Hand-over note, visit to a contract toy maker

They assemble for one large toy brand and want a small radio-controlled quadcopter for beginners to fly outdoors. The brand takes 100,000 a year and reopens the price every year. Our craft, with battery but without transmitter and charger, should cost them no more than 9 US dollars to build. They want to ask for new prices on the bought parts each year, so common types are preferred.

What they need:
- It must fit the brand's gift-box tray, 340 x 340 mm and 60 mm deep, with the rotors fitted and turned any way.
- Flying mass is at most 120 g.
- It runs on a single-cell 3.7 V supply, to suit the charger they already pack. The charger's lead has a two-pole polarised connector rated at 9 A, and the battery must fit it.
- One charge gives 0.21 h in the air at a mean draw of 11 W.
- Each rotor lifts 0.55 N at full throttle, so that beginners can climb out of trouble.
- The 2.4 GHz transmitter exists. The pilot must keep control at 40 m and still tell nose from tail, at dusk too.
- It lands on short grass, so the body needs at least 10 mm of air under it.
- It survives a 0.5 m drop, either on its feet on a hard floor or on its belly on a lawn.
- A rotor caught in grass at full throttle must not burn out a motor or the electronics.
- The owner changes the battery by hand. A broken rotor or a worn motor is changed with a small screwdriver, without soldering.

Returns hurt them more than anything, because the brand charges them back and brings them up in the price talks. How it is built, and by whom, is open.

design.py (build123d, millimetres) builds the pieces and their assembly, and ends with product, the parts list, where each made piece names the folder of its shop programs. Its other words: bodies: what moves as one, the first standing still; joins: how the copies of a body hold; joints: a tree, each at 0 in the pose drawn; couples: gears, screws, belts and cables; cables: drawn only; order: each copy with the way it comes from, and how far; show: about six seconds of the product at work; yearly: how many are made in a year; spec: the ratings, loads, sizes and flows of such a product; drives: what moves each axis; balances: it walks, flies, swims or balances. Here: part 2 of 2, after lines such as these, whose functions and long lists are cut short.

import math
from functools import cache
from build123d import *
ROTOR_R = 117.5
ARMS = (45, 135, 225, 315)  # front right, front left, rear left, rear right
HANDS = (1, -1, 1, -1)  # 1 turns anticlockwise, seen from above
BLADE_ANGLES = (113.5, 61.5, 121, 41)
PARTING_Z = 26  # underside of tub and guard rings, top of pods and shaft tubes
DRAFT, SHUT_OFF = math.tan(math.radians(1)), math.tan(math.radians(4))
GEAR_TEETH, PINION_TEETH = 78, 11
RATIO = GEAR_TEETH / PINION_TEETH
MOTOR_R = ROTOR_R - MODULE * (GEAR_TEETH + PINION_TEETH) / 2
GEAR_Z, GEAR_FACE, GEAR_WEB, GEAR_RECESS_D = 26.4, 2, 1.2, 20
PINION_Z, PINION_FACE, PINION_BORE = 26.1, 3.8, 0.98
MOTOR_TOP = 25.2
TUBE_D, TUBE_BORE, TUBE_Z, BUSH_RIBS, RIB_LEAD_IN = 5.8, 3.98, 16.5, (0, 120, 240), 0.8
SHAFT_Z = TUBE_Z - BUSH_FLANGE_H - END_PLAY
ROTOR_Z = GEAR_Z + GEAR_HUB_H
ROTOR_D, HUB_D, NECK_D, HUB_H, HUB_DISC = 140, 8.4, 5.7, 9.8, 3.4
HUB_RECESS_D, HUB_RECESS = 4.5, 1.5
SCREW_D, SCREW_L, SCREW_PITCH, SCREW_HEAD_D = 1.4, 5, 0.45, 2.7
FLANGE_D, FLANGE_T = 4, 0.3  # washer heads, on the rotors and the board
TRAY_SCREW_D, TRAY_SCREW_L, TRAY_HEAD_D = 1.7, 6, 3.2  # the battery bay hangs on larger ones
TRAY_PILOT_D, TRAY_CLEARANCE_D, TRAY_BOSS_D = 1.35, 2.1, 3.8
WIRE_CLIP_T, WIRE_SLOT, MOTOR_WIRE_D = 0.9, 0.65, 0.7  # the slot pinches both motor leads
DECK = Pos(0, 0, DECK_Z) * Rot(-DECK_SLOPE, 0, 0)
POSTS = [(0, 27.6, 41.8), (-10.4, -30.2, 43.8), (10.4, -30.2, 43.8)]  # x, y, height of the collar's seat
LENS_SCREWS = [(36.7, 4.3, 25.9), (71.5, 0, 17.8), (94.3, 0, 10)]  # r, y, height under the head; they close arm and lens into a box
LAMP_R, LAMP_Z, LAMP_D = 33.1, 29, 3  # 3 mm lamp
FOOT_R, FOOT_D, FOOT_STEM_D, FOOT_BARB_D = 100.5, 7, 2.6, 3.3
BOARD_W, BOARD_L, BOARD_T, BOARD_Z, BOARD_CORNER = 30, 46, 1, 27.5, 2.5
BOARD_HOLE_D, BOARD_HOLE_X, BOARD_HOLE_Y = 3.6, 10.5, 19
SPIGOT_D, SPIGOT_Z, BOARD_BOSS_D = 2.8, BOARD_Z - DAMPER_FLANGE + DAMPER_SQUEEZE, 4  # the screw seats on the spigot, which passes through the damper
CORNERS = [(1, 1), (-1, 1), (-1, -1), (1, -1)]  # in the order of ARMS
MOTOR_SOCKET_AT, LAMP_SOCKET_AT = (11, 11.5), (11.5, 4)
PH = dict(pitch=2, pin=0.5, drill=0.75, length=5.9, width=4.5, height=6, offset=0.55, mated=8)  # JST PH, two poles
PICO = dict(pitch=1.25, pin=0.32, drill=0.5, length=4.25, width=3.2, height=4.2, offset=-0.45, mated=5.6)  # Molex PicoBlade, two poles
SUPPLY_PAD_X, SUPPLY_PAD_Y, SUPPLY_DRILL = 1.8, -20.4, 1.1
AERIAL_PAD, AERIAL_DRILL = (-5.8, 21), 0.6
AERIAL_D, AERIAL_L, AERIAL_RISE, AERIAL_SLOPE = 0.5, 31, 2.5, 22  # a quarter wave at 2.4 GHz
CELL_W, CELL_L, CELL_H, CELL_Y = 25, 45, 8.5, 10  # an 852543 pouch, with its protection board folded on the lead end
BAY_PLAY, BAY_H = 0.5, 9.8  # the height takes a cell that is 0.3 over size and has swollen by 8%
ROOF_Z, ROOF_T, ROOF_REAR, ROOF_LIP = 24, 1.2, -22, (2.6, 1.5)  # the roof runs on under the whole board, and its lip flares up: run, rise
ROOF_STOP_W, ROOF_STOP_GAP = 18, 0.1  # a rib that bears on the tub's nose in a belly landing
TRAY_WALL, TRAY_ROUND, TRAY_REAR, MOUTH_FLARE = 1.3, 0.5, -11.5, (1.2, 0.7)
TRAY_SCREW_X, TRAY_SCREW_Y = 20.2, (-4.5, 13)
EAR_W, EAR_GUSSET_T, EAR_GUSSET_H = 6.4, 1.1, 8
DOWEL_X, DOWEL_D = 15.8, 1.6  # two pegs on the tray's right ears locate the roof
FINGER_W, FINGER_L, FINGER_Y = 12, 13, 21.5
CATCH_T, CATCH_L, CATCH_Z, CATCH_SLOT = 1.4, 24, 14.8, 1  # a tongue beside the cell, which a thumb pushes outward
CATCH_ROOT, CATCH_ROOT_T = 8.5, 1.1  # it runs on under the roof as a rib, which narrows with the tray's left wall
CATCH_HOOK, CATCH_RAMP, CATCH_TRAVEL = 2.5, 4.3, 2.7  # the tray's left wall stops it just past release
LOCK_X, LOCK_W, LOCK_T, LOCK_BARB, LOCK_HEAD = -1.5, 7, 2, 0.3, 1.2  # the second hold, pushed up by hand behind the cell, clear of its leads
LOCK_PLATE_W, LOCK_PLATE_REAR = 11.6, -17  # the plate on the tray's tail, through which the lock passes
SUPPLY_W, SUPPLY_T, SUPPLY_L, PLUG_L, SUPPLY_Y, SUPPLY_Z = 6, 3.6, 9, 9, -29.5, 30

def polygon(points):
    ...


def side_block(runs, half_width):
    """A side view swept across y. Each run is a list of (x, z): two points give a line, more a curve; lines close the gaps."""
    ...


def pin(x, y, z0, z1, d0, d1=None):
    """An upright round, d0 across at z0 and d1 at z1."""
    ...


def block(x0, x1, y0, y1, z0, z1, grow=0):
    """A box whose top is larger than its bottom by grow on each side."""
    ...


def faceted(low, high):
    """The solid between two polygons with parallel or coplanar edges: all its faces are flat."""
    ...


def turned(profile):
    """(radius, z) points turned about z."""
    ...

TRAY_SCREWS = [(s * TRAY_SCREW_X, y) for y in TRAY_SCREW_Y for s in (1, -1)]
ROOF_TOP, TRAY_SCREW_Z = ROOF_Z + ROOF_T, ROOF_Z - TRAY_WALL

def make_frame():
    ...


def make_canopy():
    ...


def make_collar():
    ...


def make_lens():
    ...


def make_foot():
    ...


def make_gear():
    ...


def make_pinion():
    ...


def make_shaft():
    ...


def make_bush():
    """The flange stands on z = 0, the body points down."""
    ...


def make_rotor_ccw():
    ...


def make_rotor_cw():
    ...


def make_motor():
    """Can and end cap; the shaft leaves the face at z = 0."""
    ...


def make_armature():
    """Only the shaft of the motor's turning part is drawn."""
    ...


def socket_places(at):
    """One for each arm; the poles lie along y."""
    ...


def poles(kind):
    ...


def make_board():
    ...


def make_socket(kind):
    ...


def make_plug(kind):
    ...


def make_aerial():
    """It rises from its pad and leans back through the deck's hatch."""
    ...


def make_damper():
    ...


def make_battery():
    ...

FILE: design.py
def supply_nose(grip=0):
    """Of a two-pole 9 A connector like BT2.0: housings and key without the contacts, sizes rounded."""
    half = SUPPLY_W / 2 - 0.8 + grip
    return [block(-half, half, -1, 1, 0, 3.5), block(0.6, 1.6, -1.4, -1, 0, 3.5)]


def make_supply_socket():
    with BuildPart() as socket:
        Box(SUPPLY_W, SUPPLY_T, SUPPLY_L, align=(Align.CENTER, Align.CENTER, Align.MIN))
        add(supply_nose(), mode=Mode.SUBTRACT)
    return socket.part


def make_supply_plug():
    with BuildPart() as plug:
        Box(SUPPLY_W, SUPPLY_T, PLUG_L, align=(Align.CENTER, Align.CENTER, Align.MAX))
        add(supply_nose(0.02))
        with Locations(*[(0, s * SUPPLY_T / 2, -PLUG_L * k / 5) for s in (-1, 1) for k in range(2, 5)]):
            Box(SUPPLY_W, 0.6, 0.8, mode=Mode.SUBTRACT)  # ribbed grip
    return plug.part


TRAY_FLOOR = ROOF_Z - BAY_H
TRAY_Z = TRAY_FLOOR - TRAY_WALL
BAY_X, BAY_FRONT, BAY_REAR = CELL_W / 2 + BAY_PLAY, CELL_Y + CELL_L / 2 + 2 * BAY_PLAY, CELL_Y - CELL_L / 2  # the cell lies against the catch
LOCK_Y = BAY_REAR - 0.3 - LOCK_T / 2


def bay_side(s, y):
    """How far the right (1) or left (-1) wall stands from the middle at y: the left one opens rearward to give the catch its room."""
    return BAY_X + (s < 0) * (CATCH_T + CATCH_TRAVEL) * (BAY_FRONT - y) / (BAY_FRONT - TRAY_REAR)


def bay_plan(z, out, rear):
    """The bay's outline at height z, grown by out at its sides and front."""
    front = BAY_FRONT + out
    return [(s * (bay_side(s, y) + out), y, z) for s, y in ((-1, rear), (1, rear), (1, front), (-1, front))]


def tray_trough(wall, rear):
    """The drafted bay, or with a wall the tray's outside, rounded along its floor and front; its open rear end leans so that the mould shuts there."""
    rise = BAY_H + wall
    with BuildPart() as trough:
        add(faceted(bay_plan(TRAY_FLOOR - wall, wall, rear), bay_plan(ROOF_Z, wall + 0.6 * DRAFT * rise, rear - SHUT_OFF * rise)))
        fillet([e for e in trough.edges() if e.center().Z < ROOF_Z - 1 and e.center().Y > rear + 1], TRAY_ROUND + wall)
    return trough.part


def tray_body():
    return tray_trough(TRAY_WALL, TRAY_REAR)


def finger_window():
    """The opening in the floor through which a finger slides the battery out."""
    with BuildPart() as finger:
        with BuildSketch(Plane.XY.offset(TRAY_Z - 1)):
            with Locations((0, FINGER_Y)):
                RectangleRounded(FINGER_W, FINGER_L, 3)
        extrude(amount=TRAY_WALL + 1, taper=3)
    return finger.part


def tray_ear(x, y):
    """A screw's seat between two gussets, which carry a belly landing from the wall into the frame's boss."""
    s = int(math.copysign(1, x))
    wall, end = bay_side(s, y) + TRAY_WALL / 2, TRAY_SCREW_X + TRAY_HEAD_D / 2 + 0.8
    foot = TRAY_SCREW_Z - EAR_GUSSET_H
    with BuildPart() as ear:
        add(block(*sorted((s * wall, s * end)), y - EAR_W / 2, y + EAR_W / 2, TRAY_SCREW_Z, ROOF_Z, 0.03))
        for middle in (y - (EAR_W - EAR_GUSSET_T) / 2, y + (EAR_W - EAR_GUSSET_T) / 2):
            add(faceted(*[[(s * u, middle + v * half, z) for u, v in ((wall, -1), (tip, -1), (tip, 1), (wall, 1))]
                          for z, tip, half in ((foot, wall + 0.2, EAR_GUSSET_T / 2 - 0.08), (TRAY_SCREW_Z, end, EAR_GUSSET_T / 2))]))
        add(pin(x, y, TRAY_SCREW_Z, ROOF_Z, TRAY_CLEARANCE_D), mode=Mode.SUBTRACT)
    return ear.part


def lock_plate():
    """The slotted plate behind the tray's mouth, which holds the lock's foot; the cell slides in over it."""
    (run, rise), x, half = MOUTH_FLARE, LOCK_X - LOCK_PLATE_W / 2, LOCK_W / 2 + LOCK_BARB + 0.2
    side = [(LOCK_PLATE_REAR, TRAY_Z), (TRAY_REAR + run, TRAY_Z), (TRAY_REAR + run, TRAY_FLOOR - 0.1), (LOCK_PLATE_REAR + run, TRAY_FLOOR - 0.1), (LOCK_PLATE_REAR, TRAY_FLOOR - rise)]
    with BuildPart() as plate:
        add(Solid.extrude(polygon([(x, y, z) for y, z in side]), (LOCK_PLATE_W, 0, 0)))
        add(block(LOCK_X - half, LOCK_X + half, LOCK_Y - LOCK_T / 2 - 0.1, LOCK_Y + LOCK_T / 2 + 0.1, TRAY_Z - 1, TRAY_FLOOR + 1), mode=Mode.SUBTRACT)
    return plate.part


def make_tray():
    run, rise = MOUTH_FLARE
    with BuildPart() as tray:
        add([tray_body(), *[tray_ear(x, y) for x, y in TRAY_SCREWS]])
        add([tray_trough(0, TRAY_REAR - 1), finger_window()], mode=Mode.SUBTRACT)
        mouth = [[(-BAY_X, y, TRAY_FLOOR - g), (BAY_X + g, y, TRAY_FLOOR - g), (BAY_X + g, y, ROOF_Z + 1), (-BAY_X, y, ROOF_Z + 1)] for y, g in ((TRAY_REAR + run, 0), (TRAY_REAR, rise))]
        add([faceted(*mouth), block(-BAY_X, BAY_X + rise, TRAY_REAR - 1, TRAY_REAR, TRAY_FLOOR - rise, ROOF_Z + 1)], mode=Mode.SUBTRACT)  # lead-in on the floor and the right wall
        add(lock_plate())
        with Locations(*[(DOWEL_X, y, ROOF_Z) for y in TRAY_SCREW_Y]):
            add(turned([(0, 0), (DOWEL_D / 2, 0), (DOWEL_D / 2, ROOF_T - 0.3), (DOWEL_D / 2 - 0.3, ROOF_T), (0, ROOF_T)]))
    return tray.part


def roof_side(top, reach=0):
    """The roof's side view across its whole width, up to top; reach carries it on beyond both ends."""
    (run, rise), front = ROOF_LIP, BAY_FRONT + TRAY_WALL + 1 + reach
    under = [(ROOF_REAR - run - 1 - reach, ROOF_Z + rise), (ROOF_REAR - run, ROOF_Z + rise), (ROOF_REAR, ROOF_Z), (front, ROOF_Z)]
    return Solid.extrude(polygon([(-40, y, z) for y, z in under] + [(-40, y, z + top) for y, z in reversed(under)]), (80, 0, 0))


def make_roof():
    """It shuts the battery off from the board, guides it in, and carries the catch."""
    root, nose = BAY_REAR + CATCH_L, BAY_FRONT + TRAY_WALL
    inner, outer, hook = -BAY_X, -BAY_X - CATCH_T, CATCH_HOOK - BAY_X
    tail, strip = BAY_REAR - CATCH_RAMP - 0.7, TRAY_SCREW_Y[0] - EAR_W / 2
    with BuildPart() as roof:
        with BuildSketch(Plane.XY.offset(ROOF_Z)) as plan:
            Polygon(*[p[:2] for p in bay_plan(0, TRAY_WALL, strip)], align=None)
            with Locations((0, strip)):
                Rectangle(2 * (BAY_X + TRAY_WALL), strip - ROOF_REAR + ROOF_LIP[0], align=(Align.CENTER, Align.MAX))
            fillet(plan.vertices().group_by(Axis.Y)[-1], TRAY_ROUND + TRAY_WALL)
            with Locations(*[(0, y) for y in TRAY_SCREW_Y]):
                SlotCenterToCenter(2 * TRAY_SCREW_X - 1.6, EAR_W)
            with Locations((0, TRAY_SCREW_Y[0])):
                Rectangle(TRAY_SCREW_X, TRAY_SCREW_Y[1] - TRAY_SCREW_Y[0], align=(Align.MAX, Align.MIN))  # it ties the left ears together beside the catch
            Polygon((inner + CATCH_SLOT, root), (outer - CATCH_SLOT, root), (outer - CATCH_TRAVEL, strip), (outer - CATCH_TRAVEL, ROOF_REAR - 5), (inner + CATCH_SLOT, ROOF_REAR - 5), align=None, mode=Mode.SUBTRACT)  # the catch swings in this slot
            with Locations((inner + CATCH_SLOT / 2, root), (outer - CATCH_SLOT / 2, root)):
                Circle(CATCH_SLOT / 2, mode=Mode.SUBTRACT)  # the slot ends round on each side of the root
            Polygon((inner, BAY_REAR + 1), (inner, tail - 2), (hook + 1, BAY_REAR - 1), (hook + 1, BAY_REAR + 1), align=None, mode=Mode.SUBTRACT)
            with Locations(*TRAY_SCREWS):
                Circle(TRAY_CLEARANCE_D / 2, mode=Mode.SUBTRACT)
            with Locations(*[(DOWEL_X, y) for y in TRAY_SCREW_Y]):
                Circle(DOWEL_D / 2 + 0.1, mode=Mode.SUBTRACT)
            with Locations((LOCK_X, LOCK_Y)):
                Rectangle(LOCK_W, LOCK_T + 0.2, mode=Mode.SUBTRACT)  # the lock's legs click in here
        extrude(amount=5, dir=(0, 0, 1))
        add(roof_side(ROOF_T), mode=Mode.INTERSECT)
        with BuildSketch(Plane.XY.offset(ROOF_TOP)):
            Polygon((inner, root + CATCH_ROOT), (inner - CATCH_ROOT_T, root + CATCH_ROOT), (outer, root + CATCH_ROOT / 2), (outer, tail), (inner, tail), (hook, tail + CATCH_RAMP), (hook, BAY_REAR), (inner, BAY_REAR), align=None)
        extrude(amount=ROOF_TOP - CATCH_Z, dir=(0, 0, -1), taper=0.55)
        add(block(-ROOF_STOP_W / 2, ROOF_STOP_W / 2, BAY_FRONT + 0.1, nose - 0.05, ROOF_TOP, PARTING_Z - ROOF_STOP_GAP, -0.05))
    return roof.part


def make_lock():
    """Two sprung legs behind the battery, from the tray's tail into the roof, on a head that a fingernail pulls down."""
    half, slit, crest = LOCK_W / 2, LOCK_W / 2 - LOCK_T, ROOF_TOP + LOCK_BARB
    leg = [(half, TRAY_Z - 0.5), (half, ROOF_TOP), (half + LOCK_BARB, crest), (half - 0.4, crest + 0.7), (slit, crest + 0.7), (slit, TRAY_FLOOR + 0.8), (slit - 0.8, TRAY_FLOOR)]
    with BuildPart() as lock:
        add(Pos(LOCK_X, LOCK_Y, 0) * side_block([[(-x, z)] for x, z in leg] + [[(x, z)] for x, z in reversed(leg)], LOCK_T / 2))
        add(block(LOCK_X - 4.8, LOCK_X + 4.8, LOCK_PLATE_REAR - 1.5, TRAY_REAR + 2, TRAY_Z - LOCK_HEAD, TRAY_Z))
    return lock.part


def make_lamp():
    with BuildPart() as lamp:
        Cylinder(1.9, 1, align=(Align.CENTER, Align.CENTER, Align.MIN))
        add(pin(0, 0, 1, 3.7, LAMP_D))
        with Locations((0, 0, 3.7)):
            Sphere(LAMP_D / 2)
        add([block(x - 0.25, x + 0.25, -0.25, 0.25, -4, 0) for x in (-1.25, 1.25)])
    return lamp.part


def make_screw(d=SCREW_D, length=SCREW_L, head_d=SCREW_HEAD_D, flanged=False):
    """A pan-head tapping screw with a point, or a washer-head one with a blunt end."""
    r, head, high = d / 2, head_d / 2, 0.82 * d
    tip, point = (r - 0.25, 0.4) if flanged else (0.15, 0.8 * d)
    with BuildPart() as screw:
        with BuildSketch(Plane.XZ):
            Polygon((0, -length), (tip, -length), (r, point - length), (r, 0), (head, 0), (head, high - 0.5), (head - 0.4, high), (0, high), align=None)
            if flanged:
                Rectangle(FLANGE_D / 2, FLANGE_T, align=Align.MIN)
        revolve(axis=Axis.Z)
        with Locations((0, 0, high)):
            Box(d + 0.1, 0.35, d - 0.1, mode=Mode.SUBTRACT)
            Box(0.35, d + 0.1, d - 0.1, mode=Mode.SUBTRACT)
    return screw.part


# Places
FLIP = Rot(180, 0, 0)
ARM_PLACES = [Rot(0, 0, angle) for angle in ARMS]
SHAFT_PLACES = [arm * Pos(ROTOR_R, 0, 0) for arm in ARM_PLACES]
MOTOR_PLACES = [arm * Pos(MOTOR_R, 0, 0) for arm in ARM_PLACES]
ROTOR_PLACES = [place * Rot(0, 0, blade - angle) for place, blade, angle in zip(SHAFT_PLACES, BLADE_ANGLES, ARMS)]
PINION_PLACES = [place * Rot(0, 0, 180 / PINION_TEETH - RATIO * (blade - angle - 180)) for place, blade, angle in zip(MOTOR_PLACES, BLADE_ANGLES, ARMS)]
LAMP_PLACES = [arm * Pos(LAMP_R, 0, LAMP_Z) * Rot(0, 90, 0) * Rot(0, 0, 90) for arm in ARM_PLACES]
BOARD_TOP = Pos(0, 0, BOARD_Z + BOARD_T)
SUPPLY_PLACE = Pos(-SUPPLY_L / 2, SUPPLY_Y, SUPPLY_Z) * Rot(0, 90, 0)


def up(z):
    return Pos(0, 0, z)


if __name__ == "__main__":
    rotor_ccw, rotor_cw, lens, foot, lamp = make_rotor_ccw(), make_rotor_cw(), make_lens(), make_foot(), make_lamp()
    gear, pinion, shaft, bush, motor, armature = make_gear(), make_pinion(), make_shaft(), make_bush(), make_motor(), make_armature()
    collar, damper, screw, flanged_screw = make_collar(), make_damper(), make_screw(), make_screw(flanged=True)
    tray_screw = make_screw(TRAY_SCREW_D, TRAY_SCREW_L, TRAY_HEAD_D)
    motor_socket, motor_plug, lamp_socket, lamp_plug = make_socket(PH), make_plug(PH), make_socket(PICO), make_plug(PICO)
    assembly = Compound(children=[
        Location() * make_frame(),  # Frame-1
        DECK * make_canopy(),  # Canopy-1
        *[Pos(post) * collar for post in POSTS],  # Post collar
        ROTOR_PLACES[0] * up(ROTOR_Z) * rotor_ccw,  # Red rotor CCW-1
        ROTOR_PLACES[1] * up(ROTOR_Z) * rotor_cw,  # Red rotor CW-1
        ROTOR_PLACES[2] * up(ROTOR_Z) * rotor_ccw,  # Black rotor CCW-1
        ROTOR_PLACES[3] * up(ROTOR_Z) * rotor_cw,  # Black rotor CW-1
        *[place * up(ROTOR_Z + HUB_H - HUB_RECESS) * flanged_screw for place in ROTOR_PLACES],  # Hub screw
        *[place * up(GEAR_Z) * gear for place in ROTOR_PLACES],  # Main gear
        *[place * up(SHAFT_Z) * shaft for place in ROTOR_PLACES],  # Gear shaft
        *[place * end * bush for end in (up(PARTING_Z), up(TUBE_Z) * FLIP) for place in SHAFT_PLACES],  # Bush
        *[place * up(MOTOR_TOP) * motor for place in MOTOR_PLACES],  # Motor
        *[place * up(MOTOR_TOP) * armature for place in PINION_PLACES],  # Motor armature
        *[place * up(PINION_Z) * pinion for place in PINION_PLACES],  # Pinion
        *[arm * lens for arm in ARM_PLACES[:2]],  # Red lens
        *[arm * lens for arm in ARM_PLACES[2:]],  # Clear lens
        *[arm * Pos(FOOT_R, 0, 0) * foot for arm in ARM_PLACES[:2]],  # Front foot
        *[arm * Pos(FOOT_R, 0, 0) * foot for arm in ARM_PLACES[2:]],  # Rear foot
        *[place * lamp for place in LAMP_PLACES[:2]],  # Red LED
        *[place * lamp for place in LAMP_PLACES[2:]],  # White LED
        *[arm * Pos(seat) * FLIP * screw for arm in ARM_PLACES for seat in LENS_SCREWS],  # Lens screw
        up(BOARD_Z) * make_board(),  # Control board-1
        BOARD_TOP * Pos(AERIAL_PAD) * make_aerial(),  # Aerial-1
        *[Pos(sx * BOARD_HOLE_X, sy * BOARD_HOLE_Y, BOARD_Z) * damper for sx, sy in CORNERS],  # Board damper
        *[Pos(sx * BOARD_HOLE_X, sy * BOARD_HOLE_Y, SPIGOT_Z) * FLIP * flanged_screw for sx, sy in CORNERS],  # Board screw
        *[BOARD_TOP * place * motor_socket for place in socket_places(MOTOR_SOCKET_AT)],  # Motor socket
        *[BOARD_TOP * place * motor_plug for place in socket_places(MOTOR_SOCKET_AT)],  # Motor plug
        *[BOARD_TOP * place * lamp_socket for place in socket_places(LAMP_SOCKET_AT)],  # LED socket
        *[BOARD_TOP * place * lamp_plug for place in socket_places(LAMP_SOCKET_AT)],  # LED plug
        Location() * make_tray(),  # Battery tray-1
        Location() * make_roof(),  # Bay roof-1
        Location() * make_lock(),  # Battery lock-1
        *[Pos(x, y, TRAY_SCREW_Z) * FLIP * tray_screw for x, y in TRAY_SCREWS],  # Tray screw
        Pos(0, CELL_Y, TRAY_FLOOR) * make_battery(),  # Battery-1
        SUPPLY_PLACE * make_supply_socket(),  # Supply socket-1
        SUPPLY_PLACE * make_supply_plug(),  # Supply plug-1
    ])


def at(place, x=0, y=0, z=0):
    return (place * Pos(x, y, z)).position


def cable(d, colour, points, first, last):
    """A lead on the frame through these points; first and last are its directions at the ends."""
    points = [Vector(p) for p in points]
    ways = [Vector(first), *((c - b).normalized() + (b - a).normalized() for a, b, c in zip(points, points[1:], points[2:])), Vector(last)]
    return {"d": d, "finish": f"{colour} plastic", "through": [["frame", [round(v, 2) for v in p], [round(v, 3) for v in w.normalized()]] for p, w in zip(points, ways)]}


# The way of the upper and the lower motor lead in an arm, from the motor's end cap through the wire clips to the tub
MOTOR_LEAD_WAYS = [
    [(102, -2, 4.85), (99.4, -2.1, 5.4), (97.7, -2.3, 9), (96.5, -2.4, 12.1), (93.5, -2.15, 14), (87.5, -1.6, 16.6), (76.5, -1.8, 20.3), (71.5, -2.1, 21.7), (60, -2.7, 25.1), (50, -3.5, 27.7), (42, -4.3, 29.7), (36.7, -4.8, 30.7), (31, -4.2, 31)],
    [(102.8, -2.7, 4.85), (99.5, -2.6, 4.75), (97.2, -2.4, 7.4), (96.1, -2.1, 11.4), (93.5, -2.15, 13.2), (87.5, -1.6, 15.85), (76.5, -1.8, 19.55), (71.5, -2.1, 20.95), (60, -2.7, 24.35), (50, -3.5, 26.95), (42, -4.3, 28.95), (36.7, -4.8, 30), (31, -4.2, 30.2)]]
# From there each lead rises through the deck's hatch and makes a loop under the canopy, so that its plug lifts out above the deck: at the front right, and mirrored
MOTOR_LOOPS = [[(18, 16, 31.4), (16.2, 12.2, 32.2), (15.9, 9.5, 36.4), (14, 7.5, 41), (9.3, 6.6, 43.2), (6.2, 9.4, 43.6), (6.8, 12.5, 42.6), (10.4, 13.2, 39.7)],
               [(18, 16, 30.5), (16.4, 11.2, 31.3), (15.9, 8.4, 35.6), (14, 6.3, 40), (8.8, 5.1, 42.2), (5.8, 7.4, 42.6), (6.3, 10.5, 41.9), (10.1, 11.3, 39.6)]]
LAMP_LOOPS = [[(18.2, 17.3, 29), (16, 12.5, 29.3), (15.9, 6.8, 29.7), (16.4, 3.8, 32.5), (16.5, 3.1, 36.5), (16.1, 3, 40), (13.8, 3, 41.5), (11.6, 3.2, 39.7)],
              [(17, 18.3, 28.9), (15.1, 13, 29.1), (15.3, 7.9, 30.2), (15.6, 5, 33.1), (16.2, 4.4, 36.5), (16, 4.3, 40), (13.8, 4.3, 41.3), (11.6, 4.5, 39.6)]]
LEAD_COLOURS = {1: ("red", "blue"), -1: ("white", "black")}  # positive and negative, by the rotor's hand: the motor turns the other way
# The board's red and black lead lie in a loop behind the clip, and the battery's sweep across the bay's mouth: the connector comes out 20 mm below the tail
BOARD_LEAD_WAYS = [[(-0.5, -22.3, 33.8), (-5.2, -27.5, 36.3), (-4.2, -33.6, 36.8), (4.8, -37.5, 39), (10, -35.8, 36.7), (9.9, -31.7, 32.8)],
                   [(-3.6, -22, 33.2), (-6.6, -27.3, 35.1), (-4.7, -34, 35.2), (4.7, -37.7, 36.5), (10.4, -35.8, 34.3), (10.3, -31.5, 30.4)]]
CELL_LEAD_WAYS = [[(-16.6, -28.6, 29.3), (-17.1, -25.9, 25.5), (-14.3, -22.1, 22.3), (-5.9, -21.7, 21.4), (1.3, -20.3, 21.4), (6.3, -16.2, 20.5)],
                  [(-16.8, -28.5, 26.7), (-17.5, -25.3, 22.7), (-14.1, -22.4, 19.7), (-5.9, -21.5, 20), (1.4, -19.9, 19.6), (4.4, -16.4, 20.1)]]


def into_plug(kind, place, pole, loop):
    """The loop on this socket's side, and the end of the lead in a pole of its plug; pole 0 is positive."""
    x, y, _ = (place * poles(kind)[pole]).position
    return [(math.copysign(u, x), math.copysign(v, y), z) for u, v, z in loop] + [(x, y, BOARD_Z + BOARD_T + kind["mated"])]


def arm_cables(n):
    arm, (sx, sy), motor_socket, lamp_socket = ARM_PLACES[n], CORNERS[n], socket_places(MOTOR_SOCKET_AT)[n], socket_places(LAMP_SOCKET_AT)[n]
    outer = int(sx == sy)  # the pole that lies farther from the middle
    leads = []
    for k, (way, loop) in enumerate(zip(MOTOR_LEAD_WAYS, MOTOR_LOOPS)):
        pole = (outer + k) % 2
        points = [at(arm, *p) for p in way] + into_plug(PH, motor_socket, pole, loop)
        leads.append(cable(MOTOR_WIRE_D, LEAD_COLOURS[HANDS[n]][pole], points, at(arm, -1, 0, -0.15), (0, 0, -1)))
    for pole, colour in enumerate(("red", "black")):
        points = [at(arm, LAMP_R - 4, (pole - 0.5) * 2.5, LAMP_Z)] + into_plug(PICO, lamp_socket, pole, LAMP_LOOPS[pole == outer])
        leads.append(cable(0.5, colour, points, at(arm, -1), (0, 0, -1)))
    return leads


def supply_cables():
    leads = []
    for s, colour, board_way, cell_way in zip((1, -1), ("red", "black"), BOARD_LEAD_WAYS, CELL_LEAD_WAYS):
        z = SUPPLY_Z + s * 1.3
        board_lead = [(s * SUPPLY_PAD_X, SUPPLY_PAD_Y, BOARD_Z + BOARD_T), *board_way, (SUPPLY_L / 2, SUPPLY_Y, z)]
        cell_lead = [(-SUPPLY_L / 2 - PLUG_L, SUPPLY_Y, z), *cell_way, (6 + s * 1.2, BAY_REAR, TRAY_FLOOR + 6)]
        leads += [cable(1.3, colour, board_lead, (0, 0, 1), (-1, 0, 0)), cable(1.3, colour, cell_lead, (-1, 0, -0.2), (0, 1, 0))]
    return leads


SIDES = ("front right", "front left", "rear left", "rear right")
ROTORS = ("Red rotor CCW-1", "Red rotor CW-1", "Black rotor CCW-1", "Black rotor CW-1")
LENSES = ("Red lens-1", "Red lens-2", "Clear lens-1", "Clear lens-2")
FEET = ("Front foot-1", "Front foot-2", "Rear foot-1", "Rear foot-2")
LAMPS = ("Red LED-1", "Red LED-2", "White LED-1", "White LED-2")
FOUR = range(1, 5)
UP, DOWN = [0, 0, 1], [0, 0, -1]
MOTOR = "coreless brushed DC motor 8520, 8.5 x 20 mm, 3.7 V, 0.5 ohm, 2 A, 45000 rpm, knurled shaft"
SCREW = f"TAPPING {SCREW_D}x{SCREW_L}"
FLANGED_SCREW = {"bought": f"washer-head tapping screw for plastics, PWA {SCREW_D} x {SCREW_L}, washer {FLANGE_D}", "material": "steel", "finish": "zinc steel",
                 "threads": [{"male": True, "d": SCREW_D, "pitch": -SCREW_PITCH, "from": [0, 0, 0], "to": [0, 0, -SCREW_L]}]}


def copies(name, count=4):
    return [f"{name}-{k + 1}" for k in range(count)]


def put(names, way, travel):
    return {"put": names if isinstance(names, list) else [names], "from": way, "travel": travel}


def spin(turns, seconds):
    """Each rotor has by then made so many turns in its own sense."""
    return {"move": {f"{side} rotor": 360 * n * hand for side, n, hand in zip(SIDES, turns, HANDS)}, "seconds": seconds, "steady": True}


product = {
    "name": "Toy quadcopter drone",
    "yearly": 100000,
    "pieces": {
        "Frame": {"folder": "frame", "material": "PA6-GF30", "finish": "#1b1b1e plastic"},  # a toughened grade
        "Canopy": {"folder": "canopy", "material": "PET", "finish": "#ee2b32 plastic"},
        "Post collar": {"folder": "post_collar", "material": "TPE", "finish": "black rubber"},
        "Red rotor CCW": {"folder": "rotor_ccw", "material": "PP", "finish": "#fa5548 plastic"},
        "Red rotor CW": {"folder": "rotor_cw", "material": "PP", "finish": "#fa5548 plastic"},
        "Black rotor CCW": {"folder": "rotor_ccw", "material": "PP", "finish": "#26262b plastic"},
        "Black rotor CW": {"folder": "rotor_cw", "material": "PP", "finish": "#26262b plastic"},
        "Main gear": {"folder": "main_gear", "material": "acetal (POM)", "finish": "#dedad0 plastic"},
        "Pinion": {"folder": "pinion", "material": "PA6", "finish": "white plastic"},
        "Gear shaft": {"folder": "gear_shaft", "material": "stainless steel 304", "finish": "stainless steel"},
        "Red lens": {"folder": "lens", "material": "PC", "finish": "#e8322a plastic"},  # tinted and translucent
        "Clear lens": {"folder": "lens", "material": "PC", "finish": "clear"},
        "Front foot": {"folder": "foot", "material": "TPE", "finish": "black rubber"},
        "Rear foot": {"folder": "foot", "material": "TPE", "finish": "#ececec plastic"},  # translucent rubber
        "Control board": {"folder": "control_board", "material": "FR4", "finish": "green plastic"},
        "Board damper": {"folder": "board_damper", "material": "silicone", "finish": "grey plastic"},
        "Battery tray": {"folder": "battery_tray", "material": "ABS", "finish": "#1b1b1e plastic"},
        "Bay roof": {"folder": "bay_roof", "material": "ABS", "finish": "#1b1b1e plastic"},
        "Battery lock": {"folder": "battery_lock", "material": "acetal (POM)", "finish": "#f2c318 plastic"},
        "Motor": {"bought": MOTOR, "material": "steel", "finish": "nickel", "grams": 4.86},
        "Motor armature": {"bought": MOTOR, "material": "steel", "finish": "steel", "grams": 0.14},
        "Bush": {"bought": "oil-filled sintered bronze flanged bush 2 x 4 x 3, flange 5 x 0.5", "material": "sintered bronze", "finish": "bronze", "grams": 0.22},
        "Battery": {"bought": "lithium polymer battery 852543, 3.7 V 0.68 Ah 20C, with protection circuit and thermistor, pack 45 x 25 x 8.5", "finish": "aluminium", "grams": 17},
        "Supply socket": {"bought": "two-pole polarised battery socket on 22 AWG silicone leads, 9 A", "material": "PA6", "finish": "white plastic", "grams": 0.3},
        "Supply plug": {"bought": "two-pole polarised battery plug, 9 A", "material": "PA6", "finish": "white plastic", "grams": 0.3},
        "Motor socket": {"bought": "JST PH header B2B-PH-K, 2 A", "material": "PA6", "finish": "white plastic", "grams": 0.13},
        "Motor plug": {"bought": "JST PH plug PHR-2 with crimp contacts, 2 A", "material": "PA6", "finish": "white plastic", "grams": 0.12},
        "LED socket": {"bought": "Molex PicoBlade header 53047-0210", "material": "PA6", "finish": "#e8e0c8 plastic", "grams": 0.06},
        "LED plug": {"bought": "Molex PicoBlade plug 51021-0200 with crimp contacts", "material": "PA6", "finish": "#e8e0c8 plastic", "grams": 0.05},
        "Aerial": {"bought": f"enamelled copper wire {AERIAL_D} mm, cut to length", "material": "copper", "finish": "copper"},
        "Red LED": {"bought": "LED 3", "finish": "red plastic"},
        "White LED": {"bought": "LED 3", "finish": "clear"},
        "Hub screw": FLANGED_SCREW,
        "Lens screw": {"bought": SCREW},
        "Tray screw": {"bought": f"TAPPING {TRAY_SCREW_D}x{TRAY_SCREW_L}"},
        "Board screw": FLANGED_SCREW,
    },
    "bodies": {
        "frame": ["Frame-1"],
        **{f"{side} rotor": [rotor, f"Hub screw-{k}", f"Main gear-{k}", f"Gear shaft-{k}"] for k, side, rotor in zip(FOUR, SIDES, ROTORS)},
        **{f"{side} motor": [f"Motor armature-{k}", f"Pinion-{k}"] for k, side in zip(FOUR, SIDES)},
    },
    "joins": [
        *[[bush, "Frame-1", "press"] for bush in copies("Bush", 8)],
        *[[collar, "Frame-1", "press"] for collar in copies("Post collar", 3)],
        *[[f"{a}-{k}", f"{b}-{k}", "press"] for a, b in (("Pinion", "Motor armature"), ("Main gear", "Gear shaft")) for k in FOUR],
        *[[f"{kind} plug-{k}", f"{kind} socket-{k}", "press"] for kind in ("Motor", "LED") for k in FOUR],  # held by their contacts and friction locks
        *[[motor, "Frame-1", "press"] for motor in copies("Motor")],
        *[[foot, lens, "snap"] for foot, lens in zip(FEET, LENSES)],
        *[[lamp, lens, "press"] for lamp, lens in zip(LAMPS, LENSES)],
        *[[socket, "Control board-1", "solder"] for socket in copies("Motor socket") + copies("LED socket")],
        ["Aerial-1", "Control board-1", "solder"],
        ["Supply socket-1", "Frame-1", "snap"],
        ["Supply plug-1", "Supply socket-1", "press"],  # held by its sprung contacts, and pulled by hand after each flight
        ["Battery-1", "Bay roof-1", "snap"],
        ["Battery lock-1", "Bay roof-1", "snap"],
    ],
    "joints": [
        *[{"name": f"{side} rotor", "type": "hinge", "on": "frame", "moves": f"{side} rotor", "at": at(place, z=PARTING_Z), "axis": UP} for side, place in zip(SIDES, SHAFT_PLACES)],
        *[{"name": f"{side} motor", "type": "hinge", "on": "frame", "moves": f"{side} motor", "at": at(place, z=MOTOR_TOP), "axis": UP} for side, place in zip(SIDES, MOTOR_PLACES)],
    ],
    "couples": [{"follows": f"{side} motor", "drive": f"{side} rotor", "ratio": -RATIO, "between": [f"Pinion-{k}", f"Main gear-{k}"]} for k, side in zip(FOUR, SIDES)],
    # 0.65 mN m lasting and 1.05 mN m at the peak from each motor, through the spur stage. A hover takes 2.7 mN m at 3500 rpm.
    # The 6000 rpm hold at light load: the blades take 5.9 mN m at 5200 rpm, where a full cell lifts 2.2 times the weight
    "drives": [{"joint": f"{side} rotor", "by": [f"Motor-{k}", f"Motor armature-{k}"], "rated": 0.004, "peak": 0.0065, "speed": 36000, "brake": False} for k, side in zip(FOUR, SIDES)],
    "balances": True,

    # VBAT: the 3.7 V cell, through its plug (the only switch) and two 22 AWG leads; 2 to 3 A in a hover, 5.5 A at full throttle, laid out for 8 A.
    # The pack's own protection circuit is its fuse, and reads its thermistor.
    # +3V0: regulator U4 on the board, 30 mA, for controller U1, gyro and accelerometer U2 and receiver U3 with the wire aerial.
    # Motors 1 to 4: VBAT, 1.4 A each at full throttle, switched low by Q1 to Q4; two 28 AWG leads in each arm, sockets J1 to J4.
    # A starting or blocked motor would draw 6 A. Each switch has a 20 milliohm shunt on an input of its own (27 steps of U1's converter
    # to the ampere): U1 cuts the pulses back to hold that motor at 2 A, and stops all four when one has stayed there for 0.2 s, until the throttle is shut.
    # LEDs 1 to 4: VBAT through a resistor each, switched low by Q5; two 32 AWG leads each, sockets J5 to J8.
    "cables": [*[lead for n in range(len(ARMS)) for lead in arm_cables(n)], *supply_cables()],
    "order": [
        {"put": ["Frame-1"]},
        put(copies("Bush", 8)[:4], UP, 8),
        put(copies("Bush", 8)[4:], DOWN, 8),
        put(copies("Gear shaft"), DOWN, 26),
        put(copies("Main gear"), UP, 12),  # pressed down onto the bush while the shaft's head stands on an anvil with its feeler fork, with no pinion in the way
        *[step for k in FOUR for step in (  # the bevelled pinion turns the free gear into mesh; the leads go into the wire clips, and their plug up through the hatch
            {"group": f"motor {k}", "steps": [{"put": [f"Motor-{k}", f"Motor armature-{k}"]}, put(f"Pinion-{k}", UP, 8)]},
            put(f"@motor {k}", DOWN, 32))],
        *[step for side, lens, foot, lamp in zip(SIDES, LENSES, FEET, LAMPS) for step in (
            {"group": f"{side} lens", "steps": [{"put": [lens]}, put(foot, DOWN, 6), put(lamp, UP, 8)]},
            put(f"@{side} lens", DOWN, 20))],
        put(copies("Lens screw", 4 * len(LENS_SCREWS)), DOWN, 12),
        {"group": "board", "steps": [{"put": ["Control board-1"]}, put(copies("Motor socket") + copies("LED socket") + ["Aerial-1"], UP, 8), put(copies("Board damper"), UP, 5)]},
        put("@board", DOWN, 20),
        put(copies("Board screw"), DOWN, 10),
        put("Supply socket-1", DOWN, 12),  # it came with the board, on its flying leads
        put(copies("Motor plug") + copies("LED plug"), UP, 10),  # they have waited above the open hatches since before the board went in
        {"group": "bay", "steps": [{"put": ["Battery tray-1"]}, put("Bay roof-1", UP, 12)]},
        put("@bay", DOWN, 10),
        put(copies("Tray screw"), DOWN, 16),
        put("Battery-1", [0, -1, 0], 55),
        put("Battery lock-1", DOWN, 16),
        {"put": ["Supply plug-1"], "path": [[-3.7, 0, 0], [0, 0, -12]]},  # in use it is mated outside, and the pair is then pushed into the clip
        put(list(ROTORS), UP, 12),
        put(copies("Hub screw"), UP, 8),
        put("Canopy-1", UP, 18),
        put(copies("Post collar", 3), UP, 8),
    ],
    "show": [{"light": True, "seconds": 0.5}, spin((1, 1, 1, 1), 1), spin((5, 5, 5, 5), 1.5), spin((7, 7, 9, 9), 1), spin((9, 11, 13, 11), 1), spin((13, 13, 17, 13), 1)],
    "spec": {"grams": 100, "volts": 3.7, "watts": 11, "run_hours": 0.21, "use": "toy, outdoor",
             # Each rotor's thrust and torque at full throttle. The thrust is spread over spinning blades, whose tips rise under 2 mm
             "loads": [*[{"on": rotor, "newtons": 0.55, "way": UP, "at": at(place, z=ROTOR_Z + HUB_H)} for rotor, place in zip(ROTORS, SHAFT_PLACES)],
                       *[{"joint": f"{side} rotor", "newton_metres": 0.0065} for side in SIDES]]},
}
